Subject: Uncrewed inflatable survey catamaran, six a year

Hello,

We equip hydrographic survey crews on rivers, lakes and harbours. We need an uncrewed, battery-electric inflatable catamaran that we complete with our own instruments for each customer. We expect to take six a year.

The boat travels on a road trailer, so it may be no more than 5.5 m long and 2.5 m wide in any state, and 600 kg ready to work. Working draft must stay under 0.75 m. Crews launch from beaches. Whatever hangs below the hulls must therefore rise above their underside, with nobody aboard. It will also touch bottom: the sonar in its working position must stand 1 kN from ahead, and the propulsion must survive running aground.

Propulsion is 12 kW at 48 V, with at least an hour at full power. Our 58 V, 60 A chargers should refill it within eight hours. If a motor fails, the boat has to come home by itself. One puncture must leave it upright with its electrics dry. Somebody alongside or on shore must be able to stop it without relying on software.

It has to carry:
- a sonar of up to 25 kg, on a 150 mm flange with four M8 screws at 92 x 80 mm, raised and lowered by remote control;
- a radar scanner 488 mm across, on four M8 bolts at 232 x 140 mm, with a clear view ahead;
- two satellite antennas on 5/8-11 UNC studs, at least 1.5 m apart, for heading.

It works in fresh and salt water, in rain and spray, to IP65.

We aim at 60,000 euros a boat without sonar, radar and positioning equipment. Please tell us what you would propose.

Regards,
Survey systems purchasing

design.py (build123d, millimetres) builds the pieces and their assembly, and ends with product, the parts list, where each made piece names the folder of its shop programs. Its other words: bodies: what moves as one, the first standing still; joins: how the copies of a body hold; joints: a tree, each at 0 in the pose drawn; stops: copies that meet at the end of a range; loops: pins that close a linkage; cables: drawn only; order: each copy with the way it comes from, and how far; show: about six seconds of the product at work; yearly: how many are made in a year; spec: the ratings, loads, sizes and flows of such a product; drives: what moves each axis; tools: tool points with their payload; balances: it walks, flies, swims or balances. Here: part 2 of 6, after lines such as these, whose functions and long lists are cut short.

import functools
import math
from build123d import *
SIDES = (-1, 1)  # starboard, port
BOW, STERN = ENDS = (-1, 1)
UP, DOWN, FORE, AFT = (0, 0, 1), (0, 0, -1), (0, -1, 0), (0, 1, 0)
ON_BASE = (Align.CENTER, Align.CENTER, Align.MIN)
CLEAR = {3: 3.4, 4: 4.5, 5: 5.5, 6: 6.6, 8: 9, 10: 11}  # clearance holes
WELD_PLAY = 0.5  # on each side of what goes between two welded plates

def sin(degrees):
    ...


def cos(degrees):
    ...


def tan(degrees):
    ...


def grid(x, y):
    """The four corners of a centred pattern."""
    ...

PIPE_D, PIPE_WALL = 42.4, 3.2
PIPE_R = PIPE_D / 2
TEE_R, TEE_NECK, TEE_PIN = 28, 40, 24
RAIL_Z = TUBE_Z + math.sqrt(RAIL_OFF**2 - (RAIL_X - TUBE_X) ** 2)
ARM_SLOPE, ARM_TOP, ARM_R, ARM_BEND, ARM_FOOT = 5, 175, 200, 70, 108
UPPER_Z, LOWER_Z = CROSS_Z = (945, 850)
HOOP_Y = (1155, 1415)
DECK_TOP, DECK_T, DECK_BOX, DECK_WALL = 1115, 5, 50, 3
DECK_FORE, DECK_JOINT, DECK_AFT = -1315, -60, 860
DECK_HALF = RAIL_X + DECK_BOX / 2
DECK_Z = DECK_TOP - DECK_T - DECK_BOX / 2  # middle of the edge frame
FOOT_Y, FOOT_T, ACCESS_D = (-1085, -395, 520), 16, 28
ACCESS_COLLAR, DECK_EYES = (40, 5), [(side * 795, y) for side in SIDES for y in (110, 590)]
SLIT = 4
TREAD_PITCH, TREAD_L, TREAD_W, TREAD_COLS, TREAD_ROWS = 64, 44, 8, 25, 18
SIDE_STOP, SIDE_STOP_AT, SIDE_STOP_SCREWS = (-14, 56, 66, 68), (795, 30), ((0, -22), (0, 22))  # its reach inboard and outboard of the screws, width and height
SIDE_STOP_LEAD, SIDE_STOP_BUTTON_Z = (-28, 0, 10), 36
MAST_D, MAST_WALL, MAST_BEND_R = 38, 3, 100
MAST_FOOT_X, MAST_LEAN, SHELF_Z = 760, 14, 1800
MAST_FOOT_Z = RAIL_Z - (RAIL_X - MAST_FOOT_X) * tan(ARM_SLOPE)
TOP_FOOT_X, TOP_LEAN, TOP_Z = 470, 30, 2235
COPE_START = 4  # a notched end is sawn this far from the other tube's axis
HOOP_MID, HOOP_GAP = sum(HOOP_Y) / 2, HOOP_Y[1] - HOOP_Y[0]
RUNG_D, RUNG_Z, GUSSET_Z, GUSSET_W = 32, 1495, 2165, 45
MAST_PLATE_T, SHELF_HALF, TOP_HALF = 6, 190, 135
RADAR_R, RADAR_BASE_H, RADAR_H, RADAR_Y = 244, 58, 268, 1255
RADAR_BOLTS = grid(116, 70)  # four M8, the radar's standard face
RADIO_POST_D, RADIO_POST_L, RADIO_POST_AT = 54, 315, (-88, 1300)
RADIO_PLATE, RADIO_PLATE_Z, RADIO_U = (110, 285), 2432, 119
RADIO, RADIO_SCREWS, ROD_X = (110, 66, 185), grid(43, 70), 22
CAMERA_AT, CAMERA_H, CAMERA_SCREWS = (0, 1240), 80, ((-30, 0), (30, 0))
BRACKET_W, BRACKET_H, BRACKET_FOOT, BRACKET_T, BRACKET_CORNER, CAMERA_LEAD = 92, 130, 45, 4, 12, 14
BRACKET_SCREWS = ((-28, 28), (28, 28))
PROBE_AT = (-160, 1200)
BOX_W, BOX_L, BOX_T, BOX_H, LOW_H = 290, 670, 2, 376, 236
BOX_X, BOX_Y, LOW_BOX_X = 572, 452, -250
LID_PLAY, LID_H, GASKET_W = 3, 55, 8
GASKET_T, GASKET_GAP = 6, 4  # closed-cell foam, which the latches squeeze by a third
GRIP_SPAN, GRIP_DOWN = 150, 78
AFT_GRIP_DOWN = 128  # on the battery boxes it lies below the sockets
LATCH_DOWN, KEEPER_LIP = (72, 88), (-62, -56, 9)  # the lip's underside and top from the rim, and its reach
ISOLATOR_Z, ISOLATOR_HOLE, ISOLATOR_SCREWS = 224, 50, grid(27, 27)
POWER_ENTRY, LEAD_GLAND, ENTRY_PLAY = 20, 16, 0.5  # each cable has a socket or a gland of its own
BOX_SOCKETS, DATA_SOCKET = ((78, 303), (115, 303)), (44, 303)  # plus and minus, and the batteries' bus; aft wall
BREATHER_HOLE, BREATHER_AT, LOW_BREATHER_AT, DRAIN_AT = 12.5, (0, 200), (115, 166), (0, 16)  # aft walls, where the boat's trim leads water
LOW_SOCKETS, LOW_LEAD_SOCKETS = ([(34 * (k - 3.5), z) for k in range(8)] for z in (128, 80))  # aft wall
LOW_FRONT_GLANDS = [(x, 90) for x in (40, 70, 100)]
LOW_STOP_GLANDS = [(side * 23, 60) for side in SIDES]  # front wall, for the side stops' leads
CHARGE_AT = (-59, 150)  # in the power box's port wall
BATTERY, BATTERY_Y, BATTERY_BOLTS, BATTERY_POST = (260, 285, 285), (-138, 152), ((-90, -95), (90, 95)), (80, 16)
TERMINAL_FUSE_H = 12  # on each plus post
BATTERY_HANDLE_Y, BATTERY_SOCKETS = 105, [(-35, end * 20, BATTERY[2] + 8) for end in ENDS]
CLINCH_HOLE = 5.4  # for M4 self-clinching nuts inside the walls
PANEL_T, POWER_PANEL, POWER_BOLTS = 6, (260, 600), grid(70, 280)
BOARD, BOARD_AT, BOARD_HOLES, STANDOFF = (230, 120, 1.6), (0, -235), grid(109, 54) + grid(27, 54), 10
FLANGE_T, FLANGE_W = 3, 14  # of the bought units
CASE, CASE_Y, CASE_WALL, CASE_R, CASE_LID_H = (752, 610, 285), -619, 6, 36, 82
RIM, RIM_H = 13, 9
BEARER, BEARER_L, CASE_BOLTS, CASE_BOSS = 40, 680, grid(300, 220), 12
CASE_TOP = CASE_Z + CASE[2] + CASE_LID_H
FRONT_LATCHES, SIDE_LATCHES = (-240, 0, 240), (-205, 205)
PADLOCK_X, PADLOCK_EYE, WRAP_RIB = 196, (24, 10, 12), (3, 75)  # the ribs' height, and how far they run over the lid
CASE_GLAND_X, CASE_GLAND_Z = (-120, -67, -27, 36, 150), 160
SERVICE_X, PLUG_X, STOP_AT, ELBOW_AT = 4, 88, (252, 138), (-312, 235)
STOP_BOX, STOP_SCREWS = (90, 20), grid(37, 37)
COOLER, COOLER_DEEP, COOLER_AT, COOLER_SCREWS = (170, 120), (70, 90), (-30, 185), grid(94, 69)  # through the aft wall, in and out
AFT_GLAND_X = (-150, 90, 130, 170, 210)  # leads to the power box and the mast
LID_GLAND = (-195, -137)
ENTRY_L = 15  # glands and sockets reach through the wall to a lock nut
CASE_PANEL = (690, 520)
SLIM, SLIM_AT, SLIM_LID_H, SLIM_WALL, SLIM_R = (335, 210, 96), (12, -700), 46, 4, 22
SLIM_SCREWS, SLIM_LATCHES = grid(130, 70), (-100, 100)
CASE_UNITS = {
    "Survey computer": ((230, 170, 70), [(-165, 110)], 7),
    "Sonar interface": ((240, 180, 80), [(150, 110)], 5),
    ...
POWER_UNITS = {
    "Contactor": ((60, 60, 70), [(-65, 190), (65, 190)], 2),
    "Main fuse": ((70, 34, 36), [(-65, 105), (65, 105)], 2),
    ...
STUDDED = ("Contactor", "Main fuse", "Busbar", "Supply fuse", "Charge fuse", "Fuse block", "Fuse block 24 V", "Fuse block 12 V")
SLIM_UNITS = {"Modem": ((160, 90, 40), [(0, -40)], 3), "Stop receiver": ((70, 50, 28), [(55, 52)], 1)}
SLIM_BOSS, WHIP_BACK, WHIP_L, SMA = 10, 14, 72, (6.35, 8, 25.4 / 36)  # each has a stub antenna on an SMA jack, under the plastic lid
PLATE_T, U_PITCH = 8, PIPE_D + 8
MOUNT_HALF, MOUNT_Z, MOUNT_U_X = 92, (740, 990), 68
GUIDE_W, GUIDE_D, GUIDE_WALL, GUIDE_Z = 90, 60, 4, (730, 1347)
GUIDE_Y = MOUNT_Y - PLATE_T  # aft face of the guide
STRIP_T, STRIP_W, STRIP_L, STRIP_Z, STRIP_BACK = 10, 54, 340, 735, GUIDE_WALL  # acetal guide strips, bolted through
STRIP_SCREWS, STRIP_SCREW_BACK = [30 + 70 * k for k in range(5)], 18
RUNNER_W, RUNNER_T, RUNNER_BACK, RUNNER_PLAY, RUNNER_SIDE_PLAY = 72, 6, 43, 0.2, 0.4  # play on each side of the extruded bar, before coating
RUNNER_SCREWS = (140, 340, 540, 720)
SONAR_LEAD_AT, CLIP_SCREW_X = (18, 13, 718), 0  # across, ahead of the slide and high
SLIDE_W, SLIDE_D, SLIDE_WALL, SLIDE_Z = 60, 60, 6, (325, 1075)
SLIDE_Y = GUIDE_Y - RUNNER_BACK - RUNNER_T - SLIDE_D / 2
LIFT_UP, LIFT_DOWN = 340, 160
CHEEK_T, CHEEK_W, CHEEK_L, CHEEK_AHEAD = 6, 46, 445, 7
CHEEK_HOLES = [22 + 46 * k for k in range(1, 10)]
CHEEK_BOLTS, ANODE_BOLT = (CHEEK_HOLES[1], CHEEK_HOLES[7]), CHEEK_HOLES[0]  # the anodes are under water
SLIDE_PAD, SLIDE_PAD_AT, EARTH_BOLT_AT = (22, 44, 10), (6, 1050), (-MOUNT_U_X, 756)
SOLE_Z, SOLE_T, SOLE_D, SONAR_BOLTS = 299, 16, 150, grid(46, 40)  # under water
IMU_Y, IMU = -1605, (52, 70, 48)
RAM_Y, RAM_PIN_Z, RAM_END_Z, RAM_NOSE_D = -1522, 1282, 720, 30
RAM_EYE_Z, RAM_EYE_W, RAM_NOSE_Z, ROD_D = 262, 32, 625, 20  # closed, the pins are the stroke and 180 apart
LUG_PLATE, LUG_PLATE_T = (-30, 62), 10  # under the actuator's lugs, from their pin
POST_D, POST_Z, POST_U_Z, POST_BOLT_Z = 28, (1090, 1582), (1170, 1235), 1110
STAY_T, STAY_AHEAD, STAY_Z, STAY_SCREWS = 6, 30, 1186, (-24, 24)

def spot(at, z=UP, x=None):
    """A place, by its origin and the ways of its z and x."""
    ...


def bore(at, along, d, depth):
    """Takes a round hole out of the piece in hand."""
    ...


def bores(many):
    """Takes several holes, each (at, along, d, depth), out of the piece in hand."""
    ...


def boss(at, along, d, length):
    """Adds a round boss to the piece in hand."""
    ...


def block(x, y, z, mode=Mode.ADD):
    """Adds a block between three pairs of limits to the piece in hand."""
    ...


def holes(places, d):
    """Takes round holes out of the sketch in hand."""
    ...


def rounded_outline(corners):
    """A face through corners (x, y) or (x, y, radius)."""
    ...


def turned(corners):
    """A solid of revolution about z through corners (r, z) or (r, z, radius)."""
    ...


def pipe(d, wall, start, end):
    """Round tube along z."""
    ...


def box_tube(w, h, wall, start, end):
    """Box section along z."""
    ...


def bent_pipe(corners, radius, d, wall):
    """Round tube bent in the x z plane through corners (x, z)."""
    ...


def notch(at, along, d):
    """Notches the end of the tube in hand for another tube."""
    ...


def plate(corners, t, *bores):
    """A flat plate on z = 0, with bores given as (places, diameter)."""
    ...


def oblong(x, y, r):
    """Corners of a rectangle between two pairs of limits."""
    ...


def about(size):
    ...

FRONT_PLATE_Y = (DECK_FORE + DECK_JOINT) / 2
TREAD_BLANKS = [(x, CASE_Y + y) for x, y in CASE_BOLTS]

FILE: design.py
def tread_slots():
    """Middle and slant of each slot of the front plate."""
    slots = []
    for row in range(TREAD_ROWS):
        for col in range(TREAD_COLS):
            x, y = (col - (TREAD_COLS - 1) / 2) * TREAD_PITCH, FRONT_PLATE_Y + (row - (TREAD_ROWS - 1) / 2) * TREAD_PITCH
            if abs(x) > CASE[0] / 2 - TREAD_PITCH / 2 or abs(y - CASE_Y) > CASE[1] / 2 - TREAD_PITCH / 2:
                slots.append((x, y, 45 if (row + col) % 2 else -45))
    return slots


def make_front_plate():
    outline = rounded_outline(oblong(about(2 * DECK_HALF - 6), (DECK_FORE + 3, DECK_JOINT - 1), 6)).outer_wire()
    with BuildSketch() as slot:
        SlotOverall(TREAD_L, TREAD_W)
    cuts = [slot.wire().moved(Location((x, y, 0), slant)) for x, y, slant in tread_slots()]
    cuts += [Wire.make_circle(CLEAR[8] / 2, Plane((x, y, 0))) for x, y in TREAD_BLANKS]
    with BuildPart() as part:
        add(Solid.extrude(Face(outline, cuts), (0, 0, DECK_T)), clean=False)
    return part.part


BATTERY_HOLES = [(x, at + y) for at in BATTERY_Y for x, y in BATTERY_BOLTS]
DECK_BATTERY_HOLES = [(side * BOX_X + x, BOX_Y + y) for side in SIDES for x, y in BATTERY_HOLES]
DECK_POWER_HOLES = [(LOW_BOX_X + x, BOX_Y + y) for x, y in POWER_BOLTS]
SIDE_STOP_HOLES = [(side * (SIDE_STOP_AT[0] + x), SIDE_STOP_AT[1] + y) for side in SIDES for x, y in SIDE_STOP_SCREWS]


def make_aft_plate():
    return plate(oblong(about(2 * DECK_HALF - 6), (DECK_JOINT + 1, DECK_AFT - 3), 6), DECK_T, (DECK_BATTERY_HOLES, CLEAR[8]), (DECK_POWER_HOLES + DECK_EYES, CLEAR[6]), (SIDE_STOP_HOLES, CLEAR[5]))


def make_side_stop():
    """About the middle of its two screws, x outboard; its lead leaves inboard."""
    back, front, w, h = SIDE_STOP
    with BuildPart() as part:
        with BuildSketch():
            add(rounded_outline(oblong((back, front), about(w), 6)))
        extrude(amount=h)
        boss(SIDE_STOP_LEAD, (1, 0, 0), 16, back - SIDE_STOP_LEAD[0])
        for x, y in SIDE_STOP_SCREWS:
            bore((x, y, 0), UP, 5, 12)
    return part.part


def make_side_stop_button():
    return turned([(0, 0), (11, 0), (11, 8), (20, 10), (20, 20, 5), (0, 23)])


FOOT_SEAT = DECK_Z - DECK_BOX / 2 - RAIL_Z
FOOT_LUG, FOOT_EAR, FOOT_SCREW_X, FOOT_EAR_H = 16, 48, 36, 14
FOOT_IN, FOOT_OUT, FOOT_TOP = DECK_BOX / 2, DECK_BOX / 2 + FOOT_LUG, FOOT_SEAT + DECK_BOX - 10
FOOT_OUTLINE = [
    (-FOOT_EAR, -FOOT_EAR_H, 4), (-25, -FOOT_EAR_H, 6), (-14, 1.5 - TEE_R, 14), (20, 1.5 - TEE_R, 20), (FOOT_OUT, 10, 20), (FOOT_OUT, FOOT_TOP, 4), (FOOT_IN, FOOT_TOP, 2),
    (FOOT_IN, FOOT_SEAT - 9, 6), (FOOT_IN - 13, FOOT_SEAT - 9, 6), (FOOT_IN - 13, FOOT_SEAT, 2), (-20, FOOT_SEAT, 2), (-20, 22, 6), (-27, FOOT_EAR_H, 6), (-FOOT_EAR, FOOT_EAR_H, 4),
]


def make_deck_foot():
    """A slit clamp on the rail, with a seat and a lug for the deck's edge; inboard is +x."""
    with BuildPart() as part:
        with BuildSketch():
            add(rounded_outline(FOOT_OUTLINE))
            Circle(PIPE_R, mode=Mode.SUBTRACT)
            with Locations((-FOOT_EAR, 0)):
                Rectangle(2 * FOOT_EAR, SLIT, mode=Mode.SUBTRACT)
        extrude(amount=FOOT_T)
        bore((-FOOT_SCREW_X, 0, FOOT_T / 2), (0, 1, 0), CLEAR[6], FOOT_EAR_H)
        bore((-FOOT_SCREW_X, 0, FOOT_T / 2), (0, -1, 0), 6, FOOT_EAR_H)
        bore((FOOT_IN, DECK_Z - RAIL_Z, FOOT_T / 2), (1, 0, 0), 8, FOOT_LUG)
    return part.part


# ---------------------------------------------------------------- Mast


def hoop_corners(foot_x, foot_z, lean, top_z):
    start = (foot_x - COPE_START * sin(lean), foot_z + COPE_START * cos(lean))
    corner = (foot_x - (top_z - foot_z) * tan(lean), top_z)
    return [(-start[0], start[1]), (-corner[0], corner[1]), corner, start]


LOWER_HOOP = hoop_corners(MAST_FOOT_X, MAST_FOOT_Z, MAST_LEAN, SHELF_Z)
UPPER_HOOP = hoop_corners(TOP_FOOT_X, SHELF_Z, TOP_LEAN, TOP_Z)
LOWER_HOOP_NOTCHES = [((side * MAST_FOOT_X, 0, MAST_FOOT_Z), (side * cos(ARM_SLOPE), 0, sin(ARM_SLOPE))) for side in SIDES]
UPPER_HOOP_NOTCHES = [((side * TOP_FOOT_X, 0, SHELF_Z), (1, 0, 0)) for side in SIDES]
RUNG_NOTCHES = [((0, 0, end * HOOP_GAP / 2), (1, 0, 0)) for end in ENDS]
RUNG_HALF = HOOP_GAP / 2 - 9


def make_lower_hoop():
    with BuildPart() as part:
        add(bent_pipe(LOWER_HOOP, MAST_BEND_R, MAST_D, MAST_WALL))
        for at, along in LOWER_HOOP_NOTCHES:
            notch(at, along, PIPE_D)
    return part.part


def make_upper_hoop():
    with BuildPart() as part:
        add(bent_pipe(UPPER_HOOP, MAST_BEND_R, MAST_D, MAST_WALL))
        for at, along in UPPER_HOOP_NOTCHES:
            notch(at, along, MAST_D)
    return part.part


def make_rung():
    with BuildPart() as part:
        add(pipe(RUNG_D, MAST_WALL, -RUNG_HALF, RUNG_HALF))
        for at, along in RUNG_NOTCHES:
            notch(at, along, MAST_D)
    return part.part


def make_gusset():
    return plate(oblong(about(HOOP_GAP - MAST_D), about(GUSSET_W), 2), MAST_PLATE_T)


SHELF_BOLTS = [(x, RADAR_Y + y) for x, y in RADAR_BOLTS]
TOP_SCREWS = [(CAMERA_AT[0] + x, CAMERA_AT[1] + y) for x, y in BRACKET_SCREWS]
SHELF_SPAN = (HOOP_Y[0] - 6, HOOP_Y[1] + 6)
RADAR_LEAD, TOP_LEAD, LEAD_GROMMET = (160, 1372), (60, 1350), 24


def make_shelf():
    return plate(oblong(about(2 * SHELF_HALF), SHELF_SPAN, 8), MAST_PLATE_T, (SHELF_BOLTS, CLEAR[8]), ([PROBE_AT], 6), ([RADAR_LEAD], LEAD_GROMMET))


def make_top_plate():
    return plate(oblong(about(2 * TOP_HALF), SHELF_SPAN, 8), MAST_PLATE_T, (TOP_SCREWS, 5), ([TOP_LEAD, RADIO_POST_AT], LEAD_GROMMET))


def make_grommet():
    r, t = LEAD_GROMMET / 2, MAST_PLATE_T
    return turned([(r - 3.5, -2), (r - 0.5, -2), (r + 0.8, -0.6), (r + 0.8, 0), (r, 0), (r, t), (r + 2, t), (r + 2, t + 2), (r - 3.5, t + 2)])


def make_radio_post():
    return pipe(RADIO_POST_D, MAST_WALL, 0, RADIO_POST_L)


RADIO_U_HOLES = grid((RADIO_POST_D + 6) / 2, RADIO_U)


def make_radio_plate():
    return plate(oblong(about(RADIO_PLATE[0]), about(RADIO_PLATE[1]), 6), MAST_PLATE_T, (RADIO_U_HOLES, CLEAR[6]), (RADIO_SCREWS, CLEAR[5]))


def make_radio():
    """Its back on z = 0, its sockets toward +y."""
    w, d, h = RADIO
    with BuildPart() as part:
        with BuildSketch():
            RectangleRounded(w, h, 8)
        extrude(amount=d)
        for k in range(-4, 5):
            block((k * 10 - 2, k * 10 + 2), about(h - 30), (d - 6, d), Mode.SUBTRACT)
        for x in (-ROD_X, ROD_X):
            boss((x, h / 2, d - 20), (0, 1, 0), 16, 14)
            boss((x, -h / 2, d - 20), (0, -1, 0), 22, 32)
        for x, y in RADIO_SCREWS:
            bore((x, y, 0), UP, 5, 12)
    return part.part


def make_rod_antenna():
    """On an N plug."""
    return turned([(0, 12), (8, 12), (8, 0), (10.5, 0), (10.5, 36), (14, 40), (14, 318, 4), (0, 318)])


def make_camera_bracket():
    t = BRACKET_T
    with BuildPart() as part:
        with BuildSketch(Plane.YZ):
            add(rounded_outline([(0, 0, 2 * t), (BRACKET_FOOT, 0), (BRACKET_FOOT, t), (t, t, t), (t, BRACKET_H), (0, BRACKET_H)]))
        extrude(amount=BRACKET_W / 2, both=True)
        fillet(part.edges().filter_by(Axis.Y).group_by(Axis.Z)[-1], BRACKET_CORNER)
        for x, y in BRACKET_SCREWS:
            bore((x, y, 0), UP, CLEAR[5], t)
        for x, _ in CAMERA_SCREWS:
            bore((x, 0, CAMERA_H), AFT, CLEAR[5], t)
        bore((0, 0, CAMERA_H), AFT, CAMERA_LEAD, t)
    return part.part


def make_camera():
    with BuildPart() as part:
        add(turned([(0, 0), (46, 0), (46, 26, 4), (39, 28), (39, 58, 14), (28, 66), (27, 104), (22, 104), (22, 100), (0, 100)]))
        for x, y in CAMERA_SCREWS:
            bore((x, y, 0), UP, 5, 12)
    return part.part


def make_camera_window():
    return turned([(0, 100), (22, 100), (22, 104), (0, 105)])


DOME_SCREWS = [(226 * cos(a), 226 * sin(a)) for a in range(0, 360, 60)]
SCANNER_Z, HUB_H, ARRAY_SCREWS = 96, 30, [(-25, 22), (25, 22)]


def make_radar_base():
    with BuildPart() as part:
        add(turned([(0, 0), (172, 0), (184, 16), (RADAR_R - 18, 24, 14), (RADAR_R, RADAR_BASE_H), (RADAR_R - 24, RADAR_BASE_H), (RADAR_R - 34, 30), (170, 22), (0, 22)]))
        add(turned([(0, 22), (70, 22), (64, 80), (30, 80), (30, SCANNER_Z), (10, SCANNER_Z), (10, SCANNER_Z + 24), (0, SCANNER_Z + 24)]))
        for x, y in RADAR_BOLTS:
            bore((x, y, 0), UP, 8, 18)
        for at in DOME_SCREWS:
            bore((*at, 0), UP, 12, RADAR_BASE_H - 10)
            bore((*at, 0), UP, CLEAR[5], RADAR_BASE_H)
    return part.part


def make_radar_dome():
    h = RADAR_H - RADAR_BASE_H
    with BuildPart() as part:
        add(turned([(0, h), (120, h - 2), (RADAR_R - 30, h - 8, 26), (RADAR_R, 0), (RADAR_R - 26, 0), (RADAR_R - 26, 14), (RADAR_R - 6, 16), (RADAR_R - 33, h - 11, 23), (120, h - 5), (0, h - 3)]))
        for at in DOME_SCREWS:
            bore((*at, 0), UP, 5, 12)
    return part.part


def make_radar_hub():
    with BuildPart() as part:
        boss((0, 0, 0), UP, 80, HUB_H)
        bore((0, 0, 0), UP, 20.1, 25)
        for x, y in ARRAY_SCREWS:
            bore((x, y, HUB_H), DOWN, 5, 14)
    return part.part


def make_radar_array():
    """Two stacked horns on a back plate."""
    with BuildPart() as part:
        block(about(380), about(8), (0, 116))
        for z in (2, 60):
            with BuildSketch(Plane.YZ):
                Polygon((0, z + 16), (-44, z), (-44, z + 52), (0, z + 36), align=None)
            extrude(amount=185, both=True)
        block(about(76), (0, 34), (0, 4))
        for side in SIDES:
            block((side * 45, side * 125), (4, 36), (10, 90))
        for x, y in ARRAY_SCREWS:
            bore((x, y, 0), UP, CLEAR[5], 4)
    return part.part


def make_air_probe():
    """Hangs from the shelf on an M6 stud."""
    with BuildPart() as part:
        add(turned([(0, -MAST_PLATE_T), (3, -MAST_PLATE_T), (3, 0), (6, 0), (6, 8), (2, 10), (2, 64), (0, 64)]))
        with Locations((0, 0, 68)):
            Sphere(8)
    return part.part


# ---------------------------------------------------------------- Boxes

TRAY_W = BOX_W - 2 * BOX_T
LID_W, LID_L = BOX_W + 2 * (LID_PLAY + BOX_T), BOX_L + 2 * (LID_PLAY + BOX_T)


def grip_down(high, end):
    return AFT_GRIP_DOWN if (high, end) == (BOX_H, STERN) else GRIP_DOWN


def flange_holes(x, z):
    """For an isolator or the charge socket, and its four nuts."""
    return [([(x, z)], ISOLATOR_HOLE), ([(x + u, z + v) for u, v in ISOLATOR_SCREWS], CLINCH_HOLE)]


def tray_holes(high):
    """Holes of the front wall, the floor and the aft wall, each (places, diameter)."""
    front, back = (([(side * GRIP_SPAN / 2, high - grip_down(high, end)) for side in SIDES], CLEAR[6]) for end in ENDS)
    large, small = POWER_ENTRY + ENTRY_PLAY, LEAD_GLAND + ENTRY_PLAY
    if high == LOW_H:
        return [front, (LOW_FRONT_GLANDS + LOW_STOP_GLANDS, small)], [(POWER_BOLTS, CLEAR[6])], [back, (LOW_SOCKETS, large), (LOW_LEAD_SOCKETS, small), ([LOW_BREATHER_AT, DRAIN_AT], BREATHER_HOLE)]
    return [front, *flange_holes(0, ISOLATOR_Z)], [(BATTERY_HOLES, CLEAR[8])], [back, (BOX_SOCKETS, large), ([DATA_SOCKET], small), ([BREATHER_AT], BREATHER_HOLE)]


def channel(width, high, t):
    """A folded U, open toward +y, bent to one thickness inside."""
    w = width / 2
    return rounded_outline([(-w, high), (-w, 0, 2 * t), (w, 0, 2 * t), (w, high), (w - t, high), (w - t, t, t), (t - w, t, t), (t - w, high)])


def make_tray(high):
    """The floor and both ends of a box."""
    front, floor, back = tray_holes(high)
    with BuildPart() as part:
        with BuildSketch(Plane.YZ):
            add(channel(BOX_L, high, BOX_T))
        extrude(amount=TRAY_W / 2, both=True)
        for end, wall in zip(ENDS, (front, back)):
            for places, d in wall:
                for x, z in places:
                    bore((x, end * BOX_L / 2, z), (0, -end, 0), d, BOX_T)
        for places, d in floor:
            for x, y in places:
                bore((x, y, 0), UP, d, BOX_T)
    return part.part


def make_box_side(high, *more):
    corners = [(-BOX_L / 2, 0, 2 * BOX_T), (BOX_L / 2, 0, 2 * BOX_T), (BOX_L / 2, high), (-BOX_L / 2, high)]
    return plate(corners, BOX_T, ([(0, high - down) for down in LATCH_DOWN], CLINCH_HOLE), *more)


def make_charge_side():
    return make_box_side(LOW_H, *flange_holes(*CHARGE_AT))


LID_CORNER = 2 * BOX_T + 1  # the flanges stop this short of each corner


def make_lid():
    """Upside down, as it is folded."""
    with BuildPart() as part:
        with BuildSketch(Plane.YZ):
            add(channel(LID_L, LID_H, BOX_T))
        extrude(amount=LID_W / 2 - LID_CORNER, both=True)
        with BuildSketch(Plane.XZ):
            add(channel(LID_W, LID_H, BOX_T))
        extrude(amount=LID_L / 2 - LID_CORNER, both=True)
    return part.part


def make_lid_gasket():
    with BuildPart() as part:
        with BuildSketch():
            RectangleRounded(BOX_W + 2 * LID_PLAY - 1, BOX_L + 2 * LID_PLAY - 1, 3)
            RectangleRounded(BOX_W - 2 * GASKET_W, BOX_L - 2 * GASKET_W, 8, mode=Mode.SUBTRACT)
        extrude(amount=GASKET_T)
    return part.part


def make_toggle_latch():
    """On the wall z = 0, with the box's rim at y = 0; its hook lies over the lid."""
    skirt, top = LID_PLAY + BOX_T, GASKET_GAP + BOX_T
    with BuildPart() as part:
        with BuildSketch(Plane.YZ):
            Polygon((-98, 0), (-56, 0), (-56, skirt), (top, skirt), (top, -8), (top + 2, -8), (top + 2, skirt + 3), (-22, skirt + 4), (-40, 15), (-62, 14), (-64, 2), (-98, 2), align=None)
        extrude(amount=10, both=True)
        for down in LATCH_DOWN:
            bore((0, -down, 0), UP, CLEAR[4], 2)
    return part.part


def make_latch_keeper():
    """In a toggle latch's place and holes, where the next box leaves no room for a hand."""
    under, over, reach = KEEPER_LIP
    with BuildPart() as part:
        with BuildSketch(Plane.YZ):
            Polygon((-98, 0), (over, 0), (over, reach), (under, reach), (under, 2), (-98, 2), align=None)
        extrude(amount=10, both=True)
        for down in LATCH_DOWN:
            bore((0, -down, 0), UP, CLEAR[4], 2)
    return part.part


def make_top_latch():
    """Hooks under the keeper; its cam lever lies on the lid, and is worked from above."""
    (under, over, reach), skirt, top = KEEPER_LIP, LID_PLAY + BOX_T, GASKET_GAP + BOX_T
    with BuildPart() as part:
        with BuildSketch(Plane.YZ):
            add(rounded_outline([(under - 3, 4), (under, 4), (under, reach), (over + 2, reach), (over + 8, skirt), (top, skirt), (top, -22), (top + 5, -30), (top + 5, -76),
                                 (top + 8, -76), (top + 12, -16), (top + 12, reach + 2.5, 6), (under - 3, reach + 2.5, 2)]))
        extrude(amount=10, both=True)
    return part.part


def make_grip():
    with BuildPart() as part:
        with BuildSketch(Plane.XZ):
            add(rounded_outline([(-88, 0), (-64, 0), (-58, 20, 6), (58, 20, 6), (64, 0), (88, 0), (80, 32, 12), (-80, 32, 12)]))
        extrude(amount=11, both=True)
        for side in SIDES:
            bore((side * GRIP_SPAN / 2, 0, 0), UP, 6, 14)
    return part.part


def make_switch_body(across=70, high=6, screws=ISOLATOR_SCREWS):
    """A rotary switch's flange, on the wall z = 0, with two studs behind it."""
    with BuildPart() as part:
        with BuildSketch():
            RectangleRounded(across, across, 6)
            holes(screws, CLEAR[4])
        extrude(amount=high)
        boss((0, 0, 0), DOWN, ISOLATOR_HOLE - 1, 28)
        for side in SIDES:
            boss((side * 13, 0, -28), DOWN, 10, 12)
    return part.part


def make_charge_socket():
    """Drawn with its cap on; the plug of the shore charger fits one way only."""
    with BuildPart() as part:
        add(make_switch_body())
        add(turned([(0, 6), (26, 6), (26, 22), (29, 22), (29, 40, 4), (0, 40)]))
    return part.part


def make_switch_dial():
    return turned([(0, 6), (30, 6), (30, 12), (27, 14), (0, 14)])


def make_switch_knob():
    with BuildPart() as part:
        add(turned([(0, 14), (24, 14), (23, 26, 4), (0, 28)]))
        with BuildSketch(Plane.XY.offset(20)):
            SlotOverall(46, 14)
        extrude(amount=22, taper=4)
        with BuildSketch(Plane.XY.offset(42)):  # a recess for the name plate
            Ellipse(15, 4)
        extrude(amount=-0.8, mode=Mode.SUBTRACT)
    return part.part


PLUS_POST, MINUS_POST = ((side * BATTERY_POST[0], 0, BATTERY[2] + BATTERY_POST[1]) for side in SIDES)


def make_battery():
    w, d, h = BATTERY
    with BuildPart() as part:
        with BuildSketch():
            RectangleRounded(w, d, 12)
        extrude(amount=h)
        with BuildSketch(Plane.XY.offset(h)):  # two lifting handles, folded down
            with GridLocations(0, 2 * BATTERY_HANDLE_Y, 1, 2):
                RectangleRounded(124, 56, 16)
                RectangleRounded(100, 32, 6, mode=Mode.SUBTRACT)
        extrude(amount=8)
        for side in SIDES:
            boss((side * BATTERY_POST[0], 0, h), UP, 22, BATTERY_POST[1])
        for at in BATTERY_SOCKETS:
            boss(at, DOWN, 14, 8)
        for x, y in BATTERY_BOLTS:
            bore((x, y, 0), UP, 8, 20)
        bore(PLUS_POST, DOWN, 8, 14)
    return part.part


def make_terminal_fuse():
    with BuildPart() as part:
        block(about(22), about(22), (0, TERMINAL_FUSE_H))
        boss((0, 0, 0), DOWN, 8, 12)
    return part.part


def unit_holes(size):
    """The screw holes in a bought unit's two flanges."""
    return grid((size[0] + FLANGE_W) / 2, size[1] / 2 - 15) if size[1] > 150 else [(side * (size[0] + FLANGE_W) / 2, 0) for side in SIDES]


def panel_holes(units):
    return [(x + u, y + v) for size, places, _ in units.values() for x, y in places for u, v in unit_holes(size)]


STUD_HIGH, SOCKET_DEEP, SOCKET_BACK = 12, 6, 10


def unit_ports(size, count, studs=False):
    """Where a unit's leads end: on a row of studs, or in a row of sockets along the front of its top."""
    w, d, h = size
    return [((k + 0.5) * w / count - w / 2, *((0, h + STUD_HIGH) if studs else (SOCKET_BACK - d / 2, h - SOCKET_DEEP))) for k in range(count)]


def make_unit(size, sockets=0, studs=0, fins=0):
    """A bought unit on two flanges, with sockets, terminal studs or cooling fins on top."""
    w, d, h = size
    with BuildPart() as part:
        with BuildSketch():
            RectangleRounded(w + 2 * FLANGE_W, d, 3)
            holes(unit_holes(size), CLEAR[4])
        extrude(amount=FLANGE_T)
        block(about(w), about(d), (0, h))
        for k in range(fins):
            x = (k + 1) * w / (fins + 1) - w / 2
            block((x - 3, x + 3), (2 * SOCKET_BACK - d / 2, d / 2), (h - 10, h), Mode.SUBTRACT)
        for x, y, z in unit_ports(size, sockets):
            half = min(w / sockets / 2 - 1, 8)
            block((x - half, x + half), (y - 7.5, y + 7.5), (z, h), Mode.SUBTRACT)
        for at in unit_ports(size, studs, True):
            boss(at, DOWN, 10, STUD_HIGH)
    return part.part


def make_panel_unit(name, fins=0):
    size, _, count = {**CASE_UNITS, **POWER_UNITS}[name]
    return make_unit(size, **{"studs" if name in STUDDED else "sockets": count}, fins=fins)


def whip_at(size):
    return (size[0] / 2 - WHIP_BACK, size[1] / 2 - WHIP_BACK, size[2])


def make_radio_unit(name):
    size, _, count = SLIM_UNITS[name]
    with BuildPart() as part:
        add(make_unit(size, count))
        boss(whip_at(size), UP, *SMA[:2])
    return part.part


def make_whip():
    r, deep = SMA[0] / 2, SMA[1]
    return turned([(0, deep), (r, deep), (r, 0), (5, 0), (5, 12), (4, 16), (3.5, WHIP_L, 3), (0, WHIP_L)])


def make_fan():
    w, d, h = size = CASE_UNITS["Fan"][0]
    with BuildPart() as part:
        add(make_unit(size))
        bore((0, -d / 2, h / 2 + 1), AFT, w - 6, d)
        boss((0, -d / 2, h / 2 + 1), AFT, 24, d)
        block(about(w), about(4), (h / 2 - 3, h / 2 + 5))
        block(about(8), about(4), (0, h))
    return part.part


BOARD_POSTS = [(BOARD_AT[0] + x, BOARD_AT[1] + y) for x, y in BOARD_HOLES]


def make_power_panel():
    return plate(oblong(about(POWER_PANEL[0]), about(POWER_PANEL[1]), 10), PANEL_T, (POWER_BOLTS, 6), (panel_holes(POWER_UNITS), 4), (BOARD_POSTS, 3))


def make_drive_board():
    return plate(oblong(about(BOARD[0]), about(BOARD[1]), 3), BOARD[2], (BOARD_HOLES, 3.2))


def make_board_post():
    with BuildPart() as part:
        with BuildSketch():
            RegularPolygon(2.75, 6, major_radius=False)
        extrude(amount=STANDOFF)
        boss((0, 0, 0), DOWN, 3, 5)
        bore((0, 0, STANDOFF), DOWN, 3, 7)
    return part.part


# ---------------------------------------------------------------- Instrument cases

LATCH_W, SLIM_RIM, SLIM_RIM_H = 40, 8, 6


def make_bearer():
    with BuildPart() as part:
        Box(BEARER_L, BEARER, BEARER, align=ON_BASE)
        for x, _ in CASE_BOLTS[:2]:
            bore((x, 0, 0), UP, CLEAR[8], BEARER)
    return part.part


def wall_spots(size, front, sides=()):
    """Places on a case's walls at the parting: z out of the wall, y up."""
    w, d, _ = size
    return [spot((x, -d / 2, 0), FORE, (1, 0, 0)) for x in front] + [spot((s * w / 2, y, 0), (s, 0, 0), (0, s, 0)) for s in SIDES for y in sides]


GUARD_X, GUARD_T = (-LATCH_W / 2 - 8, LATCH_W / 2 + 1), 7


def wrap_ribs(places, across, high, r, reach):
    """Ribs that run up a lid's wall and over its rounded edge."""
    proud, start = WRAP_RIB[0], 18
    section = rounded_outline([(start, 0), (start + 6, proud), (high + proud, proud, 0.7 * r + proud), (high + proud, 6 - reach), (high, -reach), (start, -reach)])
    return [at * Pos(x, 0, 0) * Solid.extrude(Plane.YZ * section, (GUARD_T, 0, 0)) for at in places for x in across]


def case_half(size, high, wall, r, rim, rim_h, guards, reach, way, ribs=()):
    """A moulded case's base (way -1) or lid (way 1), from the parting at z = 0, with a guard rib on each side of every latch."""
    w, d, _ = size
    rib = Solid.extrude(Plane.YZ * rounded_outline([(0, -2), (0, rim + 6), (way * 0.45 * reach, rim + 6), (way * reach, -2)]), (GUARD_T, 0, 0))
    with BuildPart() as part:
        with BuildSketch():
            RectangleRounded(w, d, r)
        extrude(amount=way * high)
        fillet(part.edges().group_by(Axis.Z)[0 if way < 0 else -1], 0.7 * r)
        with BuildSketch():
            RectangleRounded(w + 2 * rim, d + 2 * rim, 0.5 * r)
        extrude(amount=way * rim_h)
        add([*(at * Pos(x, 0, 0) * rib for at in guards for x in GUARD_X), *ribs])
        with BuildPart(mode=Mode.SUBTRACT) as room:
            with BuildSketch():
                RectangleRounded(w - 2 * wall, d - 2 * wall, r - wall)
            extrude(amount=way * (high - wall))
            fillet(room.edges().group_by(Axis.Z)[0 if way < 0 else -1], 0.7 * r - wall)
    return part.part


CASE_LATCHES = wall_spots(CASE, FRONT_LATCHES, SIDE_LATCHES)
CASE_HINGES = [spot((x, CASE[1] / 2, 0), AFT, (-1, 0, 0)) for x in FRONT_LATCHES[::2]]
SLIM_CLIPS = wall_spots(SLIM, SLIM_LATCHES)
SLIM_HINGES = [spot((x, SLIM[1] / 2, 0), AFT, (-1, 0, 0)) for x in SLIM_LATCHES]
SLIM_BOSSES = [(SLIM_AT[0] + x, SLIM_AT[1] - CASE_Y + y) for x, y in SLIM_SCREWS]
HOSE_Y, HOSE_Z, LID_RIB_H = 60, 40, 5
WALL_RIB, NAME_PAD, RIM_TAB = 1.5, (76, 22), 60
CASE_ENTRIES = [  # holes in the walls: place, way in, and the thread that passes
    *(((x, -CASE[1] / 2, CASE_GLAND_Z - CASE[2]), AFT, LEAD_GLAND) for x in CASE_GLAND_X),
    *(((x, CASE[1] / 2, CASE_GLAND_Z - CASE[2]), FORE, LEAD_GLAND) for x in AFT_GLAND_X),
    ((SERVICE_X, -CASE[1] / 2, CASE_GLAND_Z - CASE[2]), AFT, LEAD_GLAND),
    ((PLUG_X, -CASE[1] / 2, CASE_GLAND_Z - CASE[2]), AFT, 32),
    ((ELBOW_AT[0], CASE[1] / 2, ELBOW_AT[1] - CASE[2]), FORE, 32),
    *(((STOP_AT[0] + x, -CASE[1] / 2, STOP_AT[1] + z - CASE[2]), AFT, 4) for x, z in STOP_SCREWS),
    *(((COOLER_AT[0] + x, CASE[1] / 2, COOLER_AT[1] + z - CASE[2]), FORE, 4) for x, z in COOLER_SCREWS),
]


def padlock_eyes(way):
    """Adds them to the base (way -1) or the lid in hand."""
    (w, reach, high), edge = PADLOCK_EYE, -CASE[1] / 2 - RIM
    for x in (-PADLOCK_X, PADLOCK_X):
        block((x - w / 2, x + w / 2), (-CASE[1] / 2, edge - reach), (0, way * high))
        bore((x, edge - 2, 0), (0, 0, way), 8, high)


def make_case_base():
    """From the parting down."""
    w, d, h = CASE
    web = Solid.extrude(Plane.YZ * rounded_outline([(0, -2), (0, RIM - 1), (-20, RIM - 1), (-62, -2)]), (5, 0, 0))
    foot_rib = Solid.extrude(Plane.YZ * rounded_outline([(45 - h, -2), (45 - h, 8), (50 - h, 8), (72 - h, -2)]), (5, 0, 0))
    with BuildPart() as part:
        add(case_half(CASE, h, CASE_WALL, CASE_R, RIM, RIM_H, CASE_LATCHES + CASE_HINGES, 80, -1))
        add([at * web for at in wall_spots(CASE, (-330, -305, -280, 275, 300, 325), (-150, 145))])
        add([at * Pos(x, 0, 0) * foot_rib for at in wall_spots(CASE, (), (-200, 200)) for x in range(-40, 41, 15)])
        for middle in FRONT_LATCHES[::2]:  # the outer guards run on down the wall as low ribs; to port they begin under the stop switch
            top = STOP_AT[1] - STOP_BOX[0] / 2 - 2 - h if middle > 0 else -70
            for x in GUARD_X:
                block((middle + x, middle + x + GUARD_T), (-d / 2 - WALL_RIB, -d / 2), (0.7 * CASE_R - h, top))
        for side in SIDES:  # folding handles and their frames
            with BuildSketch(Plane((side * w / 2, 0, -150), x_dir=(0, side, 0), z_dir=(side, 0, 0))):
                RectangleRounded(320, 110, 24)
                with Locations((0, 22)):
                    RectangleRounded(270, 110, 14, mode=Mode.SUBTRACT)
            extrude(amount=16)
            for y in (-172, 172):
                block((side * w / 2, side * (w / 2 + 9)), (y - 6, y + 6), (-215, -RIM_H))
            for y in (-200, 200):
                block((side * w / 2, side * (w / 2 + 8)), (y - 45, y + 45), (26 - h, 46 - h))
        boss((-122, -d / 2, -34), FORE, 34, 12)  # pressure valve
        padlock_eyes(-1)
        block((COOLER_AT[0] - COOLER[0] / 2 - 1, COOLER_AT[0] + COOLER[0] / 2 + 1), (d / 2 - CASE_WALL, d / 2),
              (COOLER_AT[1] - h - COOLER[1] / 2 - 1, COOLER_AT[1] - h + COOLER[1] / 2 + 1), Mode.SUBTRACT)
        for x, y in CASE_BOLTS:
            boss((x, y, CASE_WALL - h), UP, 30, CASE_BOSS)
        bores([
            *(((x, y, -h), UP, CLEAR[8], CASE_WALL + CASE_BOSS) for x, y in CASE_BOLTS),
            *((at, way, d + ENTRY_PLAY, CASE_WALL) for at, way, d in CASE_ENTRIES),
            ((STOP_AT[0], -d / 2, STOP_AT[1] - h), AFT, ISOLATOR_HOLE, CASE_WALL),
        ])
    return part.part


def make_case_lid():
    w, d, _ = CASE
    with BuildPart() as part:
        ribs = wrap_ribs(wall_spots(CASE, FRONT_LATCHES[::2]) + CASE_HINGES, GUARD_X, CASE_LID_H, CASE_R, WRAP_RIB[1])
        add(case_half(CASE, CASE_LID_H, CASE_WALL, CASE_R, RIM, RIM_H, CASE_LATCHES + CASE_HINGES, 56, 1, ribs))
        padlock_eyes(1)
        with BuildSketch(Plane.YZ.offset(-NAME_PAD[0] / 2)):  # a pad for the name plate, over the middle latch
            add(rounded_outline([(-d / 2 + y, CASE_LID_H - z) for y, z in ((3, NAME_PAD[1] + 4), (-1, NAME_PAD[1] + 3), (4, 3), (16, 3))]))
        extrude(amount=NAME_PAD[0])
        for side in SIDES:  # lifting tabs on the rim
            block((side * w / 2, side * (w / 2 + RIM + 7)), about(RIM_TAB), (0, RIM_H))
        for y in (-215, 150, 215):  # stacking ribs
            with BuildSketch(Plane.XY.offset(CASE_LID_H)):
                with Locations((0, y)):
                    RectangleRounded(w - 100, 40, 8)
            extrude(amount=LID_RIB_H)
        for x, y in SLIM_BOSSES:
            boss((x, y, CASE_LID_H), DOWN, 18, 18)
            bore((x, y, CASE_LID_H), DOWN, 6, 14)
        bore((*LID_GLAND, CASE_LID_H), DOWN, 32 + ENTRY_PLAY, CASE_WALL)
    return part.part

def make_case_clip(rim, rim_h):
    """A latch or hinge leaf that spans both rims; z out of the wall, y up."""
    with BuildPart() as part:
        with BuildSketch(Plane.YZ):
            add(rounded_outline([(rim_h, 3), (rim_h, rim), (-rim_h, rim), (-rim_h, 3), (-rim_h - 4, 3), (-rim_h - 4, rim), (-4 * rim_h, rim), (-4 * rim_h, rim + 4), (rim_h + 6, rim + 5, 4), (rim_h + 8, 3)]))
        extrude(amount=LATCH_W / 2, both=True)
    return part.part


def make_padlock_guard():
    """A steel clip round a padlock eye; z out of the eye's front, y up."""
    w, reach, high = PADLOCK_EYE
    with BuildPart() as part:
        block(about(w + 2), about(high - 1), (1 - reach, 1))
        block(about(w), about(high), (-reach, 0), Mode.SUBTRACT)
    return part.part


def make_cooler():
    """Heat pipes join a finned block inside the wall z = 0 to one outside it; each has a fan, and the two airs never mix."""
    (w, h), (inside, outside) = COOLER, COOLER_DEEP
    with BuildPart() as part:
        with BuildSketch():
            RectangleRounded(w + 36, h + 36, 8)
            holes(COOLER_SCREWS, CLEAR[4])
        extrude(amount=FLANGE_T)
        block(about(w), about(h), (-inside, outside))
        for face, way in ((-inside, 1), (outside, -1)):
            with BuildSketch(Plane.XY.offset(face)):
                Circle(h / 2 - 8)
                Circle(20, mode=Mode.SUBTRACT)
                with PolarLocations(0, 2, angular_range=180):
                    Rectangle(h, 5, mode=Mode.SUBTRACT)
            extrude(amount=way * 25, mode=Mode.SUBTRACT)
            for k in range(-4, 5):
                block(about(w), (12 * k - 3, 12 * k + 3), (face + way * 25, face + way * 58), Mode.SUBTRACT)
    return part.part


def make_service_socket():
    """With its cap on, and four screw heads in its square flange."""
    with BuildPart() as part:
        with BuildSketch():
            RectangleRounded(30, 30, 3)
        extrude(amount=3)
        add(turned([(0, -ENTRY_L), (LEAD_GLAND / 2, -ENTRY_L), (LEAD_GLAND / 2, 0), (11, 0), (11, 18, 2), (0, 18)]))
        for x, y in grid(11.5, 11.5):
            boss((x, y, 3), UP, 5, 1.5)
    return part.part


def make_case_panel():
    return plate(oblong(about(CASE_PANEL[0]), about(CASE_PANEL[1]), 24), PANEL_T, (CASE_BOLTS, CLEAR[8]), (panel_holes(CASE_UNITS), 4))


def make_red_plug():
    return turned([(0, -ENTRY_L), (16, -ENTRY_L), (16, 0), (30, 0), (30, 18, 3), (26, 20), (25, 42, 6), (15, 48), (0, 48)])


def make_elbow():
    """A multipole plug with its boot turned down."""
    with BuildPart() as part:
        add(turned([(0, -ENTRY_L), (16, -ENTRY_L), (16, 0), (34, 0), (34, 84, 32), (0, 84)]))
        boss((0, 0, 50), (0, -1, 0), 44, 52)
    return part.part


def make_slim_base():
    w, d, h = SLIM
    with BuildPart() as part:
        add(case_half(SLIM, h, SLIM_WALL, SLIM_R, SLIM_RIM, SLIM_RIM_H, SLIM_CLIPS + SLIM_HINGES, 44, -1))
        with BuildSketch(Plane.XZ.offset(d / 2)):  # carrying handle, folded down
            with Locations((0, -44)):
                RectangleRounded(136, 52, 18)
            with Locations((0, -32)):
                RectangleRounded(100, 44, 10, mode=Mode.SUBTRACT)
        extrude(amount=16)
        for x, y in SLIM_SCREWS:
            bore((x, y, -h), UP, CLEAR[6], SLIM_WALL)
        for x, y in panel_holes(SLIM_UNITS):
            boss((x, y, SLIM_WALL - h), UP, 12, SLIM_BOSS)
            bore((x, y, SLIM_WALL - h), UP, 4, SLIM_BOSS)
        bore((-w / 2, HOSE_Y, HOSE_Z - h), (1, 0, 0), 32 + ENTRY_PLAY, SLIM_WALL)
    return part.part


def make_slim_lid():
    with BuildPart() as part:
        ribs = wrap_ribs(SLIM_CLIPS, (*GUARD_X, -11.5, 4.5), SLIM_LID_H, SLIM_R, 32)
        add(case_half(SLIM, SLIM_LID_H, SLIM_WALL, SLIM_R, SLIM_RIM, SLIM_RIM_H, SLIM_CLIPS + SLIM_HINGES, 36, 1, ribs))
        for y in (-45, 45):
            with BuildSketch(Plane.XY.offset(SLIM_LID_H)):
                with Locations((0, y)):
                    RectangleRounded(SLIM[0] - 60, 36, 6)
            extrude(amount=3)
    return part.part


HOSE_D, HOSE_END_L, HOSE_SOCKET, HOSE_RIB = 32, 30, 14, 11
HOSE_R, HOSE_REACH, HOSE_TOP = 85, -385, 1697
HOSE_START, HOSE_FOOT = Vector(SLIM_AT[0] - SLIM[0] / 2 - HOSE_END_L, SLIM_AT[1] + HOSE_Y, CASE_TOP + HOSE_Z), Vector(LID_GLAND[0], CASE_Y + LID_GLAND[1], CASE_TOP + HOSE_END_L)
HOSE_CORNERS = [HOSE_START, Vector(HOSE_REACH, HOSE_START.Y, HOSE_START.Z), Vector(HOSE_REACH, HOSE_FOOT.Y, HOSE_TOP), Vector(HOSE_FOOT.X, HOSE_FOOT.Y, HOSE_TOP), HOSE_FOOT]


def make_hose_end():
    """With a locking collar at its mouth."""
    collar = [(19.5, HOSE_END_L - 10), (22, HOSE_END_L - 8), (22, HOSE_END_L, 2)]
    return turned([(10, -ENTRY_L), (16, -ENTRY_L), (16, 0), (21, 0), (21, 6), (19.5, 7), *collar, (HOSE_D / 2, HOSE_END_L), (HOSE_D / 2, HOSE_END_L - HOSE_SOCKET), (10, HOSE_END_L - HOSE_SOCKET)])


def make_hose():
    """Corrugated conduit from the slim case to the main case's lid, as it hangs."""
    runs = [(b - a).normalized() for a, b in zip(HOSE_CORNERS, HOSE_CORNERS[1:])]
    path, start = [], HOSE_START
    for corner, a, b in zip(HOSE_CORNERS[1:], runs, runs[1:]):
        path += [Edge.make_line(start, corner - a * HOSE_R), Edge.make_tangent_arc(corner - a * HOSE_R, a, corner + b * HOSE_R)]
        start = corner + b * HOSE_R
    path = Wire([*path, Edge.make_line(start, HOSE_FOOT)])
    count = 2 * round(path.length / HOSE_RIB)
    planes, across = [], Vector(AFT)
    for k in range(count + 1):
        way = path % (k / count)
        across = (across - way * across.dot(way)).normalized()
        planes.append(Plane(path @ (k / count), x_dir=across, z_dir=way))
    planes = [planes[0].offset(1 - HOSE_SOCKET), *planes, planes[-1].offset(HOSE_SOCKET - 1)]
    radii = [HOSE_D / 2, *(HOSE_D / 2 - 3 * (k % 2) for k in range(count + 1)), HOSE_D / 2]
    outside, inside = ([Wire.make_circle(r - wall, plane) for r, plane in zip(radii, planes)] for wall in (0, 1))
    ribs = [Face.make_surface_from_curves(a.edge(), b.edge()) for rings in (outside, inside) for a, b in zip(rings, rings[1:])]
    with BuildPart() as part:
        add(Solid(Shell([*ribs, *(Face(outside[k], [inside[k]]) for k in (0, -1))])).fix(), clean=False)
    return part.part


# ---------------------------------------------------------------- Sonar pole


def u_holes(x):
    return [(side * x, z + way * U_PITCH / 2) for z in CROSS_Z for side in SIDES for way in (-1, 1)]


def make_pole_plate():
    return plate(oblong(about(2 * MOUNT_HALF), MOUNT_Z, 14), PLATE_T, ([*u_holes(MOUNT_U_X), EARTH_BOLT_AT], CLEAR[8]))


POST_U_HOLES = [(side * (POST_D + 6) / 2, z) for z in POST_U_Z for side in SIDES]
GUIDE_LEG = [(GUIDE_W / 2, 0), (GUIDE_W / 2, -GUIDE_D), (GUIDE_W / 2 - GUIDE_WALL, -GUIDE_D), (GUIDE_W / 2 - GUIDE_WALL, -GUIDE_WALL)]
GUIDE_SECTION = GUIDE_LEG + [(-x, y) for x, y in GUIDE_LEG[::-1]]


def make_guide():
    """Its back on y = 0, open toward the bow."""
    with BuildPart() as part:
        with BuildSketch(Plane.XY.offset(GUIDE_Z[0])):
            add(rounded_outline(GUIDE_SECTION))
        extrude(amount=GUIDE_Z[1] - GUIDE_Z[0])
        for z in STRIP_SCREWS:
            bore((-GUIDE_W, -STRIP_BACK - STRIP_SCREW_BACK, STRIP_Z + z), (1, 0, 0), CLEAR[6], 2 * GUIDE_W)
        for z in STAY_SCREWS:
            bore((-GUIDE_W, -STAY_AHEAD, STAY_Z + z), (1, 0, 0), CLEAR[6], 2 * GUIDE_W)
        for x, z in POST_U_HOLES:
            bore((x, 0, z), FORE, CLEAR[6], GUIDE_WALL)
        bore((0, 0, POST_BOLT_Z), FORE, CLEAR[8], GUIDE_WALL)
    return part.part


GROOVE_Y = RUNNER_BACK + RUNNER_T / 2 - STRIP_BACK
GROOVE_W = RUNNER_T + 2 * RUNNER_PLAY
GROOVE_FLOOR = (GUIDE_W - RUNNER_W) / 2 - GUIDE_WALL - RUNNER_SIDE_PLAY


def make_guide_strip():
    """Along x, on its back; the runner's edge slides in the groove."""
    with BuildPart() as part:
        block(about(STRIP_L), (0, STRIP_W), (0, STRIP_T))
        block(about(STRIP_L), (GROOVE_Y - GROOVE_W / 2, GROOVE_Y + GROOVE_W / 2), (GROOVE_FLOOR, STRIP_T), Mode.SUBTRACT)
        for x in STRIP_SCREWS:
            bore((x - STRIP_L / 2, STRIP_SCREW_BACK, 0), UP, CLEAR[6], STRIP_T)
    return part.part


SOLE_TOP = SOLE_Z + SOLE_T


def make_slide():
    with BuildPart() as part:
        add(box_tube(SLIDE_W, SLIDE_D, SLIDE_WALL, *SLIDE_Z))
        for z in RUNNER_SCREWS:
            bore((0, 0, SLIDE_Z[0] + z), AFT, 6, SLIDE_D)
        for z in (*CHEEK_BOLTS, ANODE_BOLT):
            bore((-SLIDE_W, -CHEEK_AHEAD, SOLE_TOP + z), (1, 0, 0), CLEAR[8], 2 * SLIDE_W)
        bore((-SLIDE_W, *SLIDE_PAD_AT), (1, 0, 0), 5, 2 * SLIDE_W)
        bore((CLIP_SCREW_X, 0, SONAR_LEAD_AT[2]), FORE, 5, SLIDE_D)
    return part.part


def make_cable_clip():
    """Holds the sonar's cable on the slide's front, which is y = 0."""
    x, ahead, _ = SONAR_LEAD_AT
    with BuildPart() as part:
        with BuildSketch():
            add(rounded_outline([(CLIP_SCREW_X - 8, 0), (CLIP_SCREW_X - 8, -2), (x - 9, -2), (x - 9, -ahead - 9, 8), (x + 9, -ahead - 9, 8), (x + 9, 0)]))
            holes([(x, -ahead)], 14.2)
        extrude(amount=7, both=True)
        bore((CLIP_SCREW_X, 0, 0), FORE, CLEAR[5], 2)
    return part.part


def make_slide_pad():
    """Keeps the sonar's cable off the guide's edge."""
    w, h, t = SLIDE_PAD
    return plate(oblong(about(w), about(h), 3), t, ([(0, 0)], CLEAR[5]))


def make_slide_cap():
    return plate(oblong(about(SLIDE_W - 4), about(SLIDE_D - 4), 3), 3)


def make_runner():
    with BuildPart() as part:
        block(about(RUNNER_W), about(RUNNER_T), SLIDE_Z)
        for z in RUNNER_SCREWS:
            bore((0, -RUNNER_T, SLIDE_Z[0] + z), AFT, CLEAR[6], 2 * RUNNER_T)
    return part.part


def make_foot_cheek():
    """The row of holes sets how far the slide reaches up into its guide."""
    w = CHEEK_W / 2
    return plate([(-w, 0), (w, 0), (w, CHEEK_L, 4), (-w, CHEEK_L, 4)], CHEEK_T, ([(0, z) for z in CHEEK_HOLES], CLEAR[8]))


IMU_HOLES = [(x, IMU_Y - SLIDE_Y + y) for x, y in unit_holes(IMU)]
IMU_SOCKET, CLEVIS = (-IMU[0] / 2 - 8, -22, 28), RAM_EYE_W / 2 + WELD_PLAY


def make_inertial_unit():
    """Its socket is on its side, so that the lead stays under the guide."""
    with BuildPart() as part:
        add(make_unit(IMU))
        boss(IMU_SOCKET, (1, 0, 0), 16, 10)
    return part.part


def make_sole():
    """The sonar's flange, with a tail for the inertial unit, forked for the actuator's rod."""
    with BuildPart() as part:
        with BuildSketch():
            Circle(SOLE_D / 2)
            add(rounded_outline(oblong(about(92), (0, RAM_Y - SLIDE_Y + 30), 14)))
            add(rounded_outline(oblong(about(2 * CLEVIS), (RAM_Y - SLIDE_Y - 22, RAM_Y - SLIDE_Y + 60), 10)), mode=Mode.SUBTRACT)
            holes(SONAR_BOLTS, CLEAR[8])
            holes(IMU_HOLES, 4)
        extrude(amount=SOLE_T)
    return part.part


def make_eye_lug():
    """Hangs under the sole's fork."""
    deep = SOLE_Z - RAM_EYE_Z
    return plate([(24, 0), (-24, 0), (-17, -deep - 17, 15), (17, -deep - 17, 15)], PLATE_T, ([(0, -deep)], 10.2))


def make_lug_plate():
    """Carries the lugs' pull across the guide's thin back to its flanges."""
    return plate(oblong(about(GUIDE_W - 6), LUG_PLATE, 4), LUG_PLATE_T)


def make_ram_lug():
    """From the lug plate, x aft."""
    reach = RAM_Y - GUIDE_Y - LUG_PLATE_T
    return plate([(0, -24), (reach + 50, -24, 8), (reach + 50, 36, 8), (0, 54)], PLATE_T, ([(reach, 0)], 10.2))


RAM_NUT, RAM_GUIDE = (25, 16), 28


def make_actuator():
    """Nose tube, barrel, gear housing and rear eye, about the rod's axis. The nut stays below the gear housing."""
    with BuildPart() as part:
        with BuildSketch(Plane.XY.offset(RAM_END_Z)):
            RectangleRounded(44, 54, 9)
        extrude(amount=1176 - RAM_END_Z)
        with BuildSketch(Plane.XY.offset(1176)):
            with Locations((0, 8)):
                RectangleRounded(60, 84, 14)
        extrude(amount=78)
        block(about(RAM_EYE_W), about(32), (1254, RAM_PIN_Z))
        boss((-RAM_EYE_W / 2, 0, RAM_PIN_Z), (1, 0, 0), 32, RAM_EYE_W)
        bore((-RAM_EYE_W, 0, RAM_PIN_Z), (1, 0, 0), 10.1, 2 * RAM_EYE_W)
        boss((0, 0, RAM_END_Z), DOWN, RAM_NOSE_D, RAM_END_Z - RAM_NOSE_Z)
        bore((0, 0, RAM_NOSE_Z), UP, ROD_D + 0.2, RAM_GUIDE)
        bore((0, 0, RAM_NOSE_Z + RAM_GUIDE), UP, RAM_NUT[0] + 0.2, LIFT_UP + LIFT_DOWN + RAM_NUT[1])
    return part.part


def make_actuator_motor():
    return turned([(0, 0), (32, 0), (32, 104, 18), (0, 108)])


def make_actuator_rod():
    nut = RAM_NOSE_Z + RAM_GUIDE + LIFT_DOWN
    with BuildPart() as part:
        boss((0, 0, RAM_EYE_Z), UP, ROD_D, nut - RAM_EYE_Z)
        boss((0, 0, nut), UP, *RAM_NUT)
        boss((-RAM_EYE_W / 2, 0, RAM_EYE_Z), (1, 0, 0), 30, RAM_EYE_W)
        bore((-RAM_EYE_W, 0, RAM_EYE_Z), (1, 0, 0), 10.1, 2 * RAM_EYE_W)
    return part.part


def make_sonar():
    """Below z = 0: the curved receiver across the boat, the projector along it."""
    with BuildPart() as part:
        boss((0, 0, 0), DOWN, SOLE_D, 24)
        with BuildSketch(Plane.XZ):
            add(rounded_outline([(-118, -20, 10), (118, -20, 10), (112, -84, 30), (48, -128, 60), (-48, -128, 60), (-112, -84, 30)]))
        extrude(amount=55, both=True)
        with Locations(spot((0, 50, -94), AFT)):
            add(turned([(0, 0), (36, 0), (36, 170, 24), (0, 170)]))
        boss((0, -55, -50), FORE, 24, 14)
        for x, y in SONAR_BOLTS:
            bore((x, y, 0), DOWN, 8, 18)
        bore((76, -55, -55), AFT, 16, 14)
    return part.part


def make_speed_probe():
    with BuildPart() as part:
        add(turned([(0, -12), (8, -12), (8, 0), (16, 0), (16, 70, 3), (0, 70)]))
        block(about(40), about(14), (36, 62), Mode.SUBTRACT)
    return part.part


STAY_REACH = DECK_FORE - STAY_T - (GUIDE_Y - STAY_AHEAD)
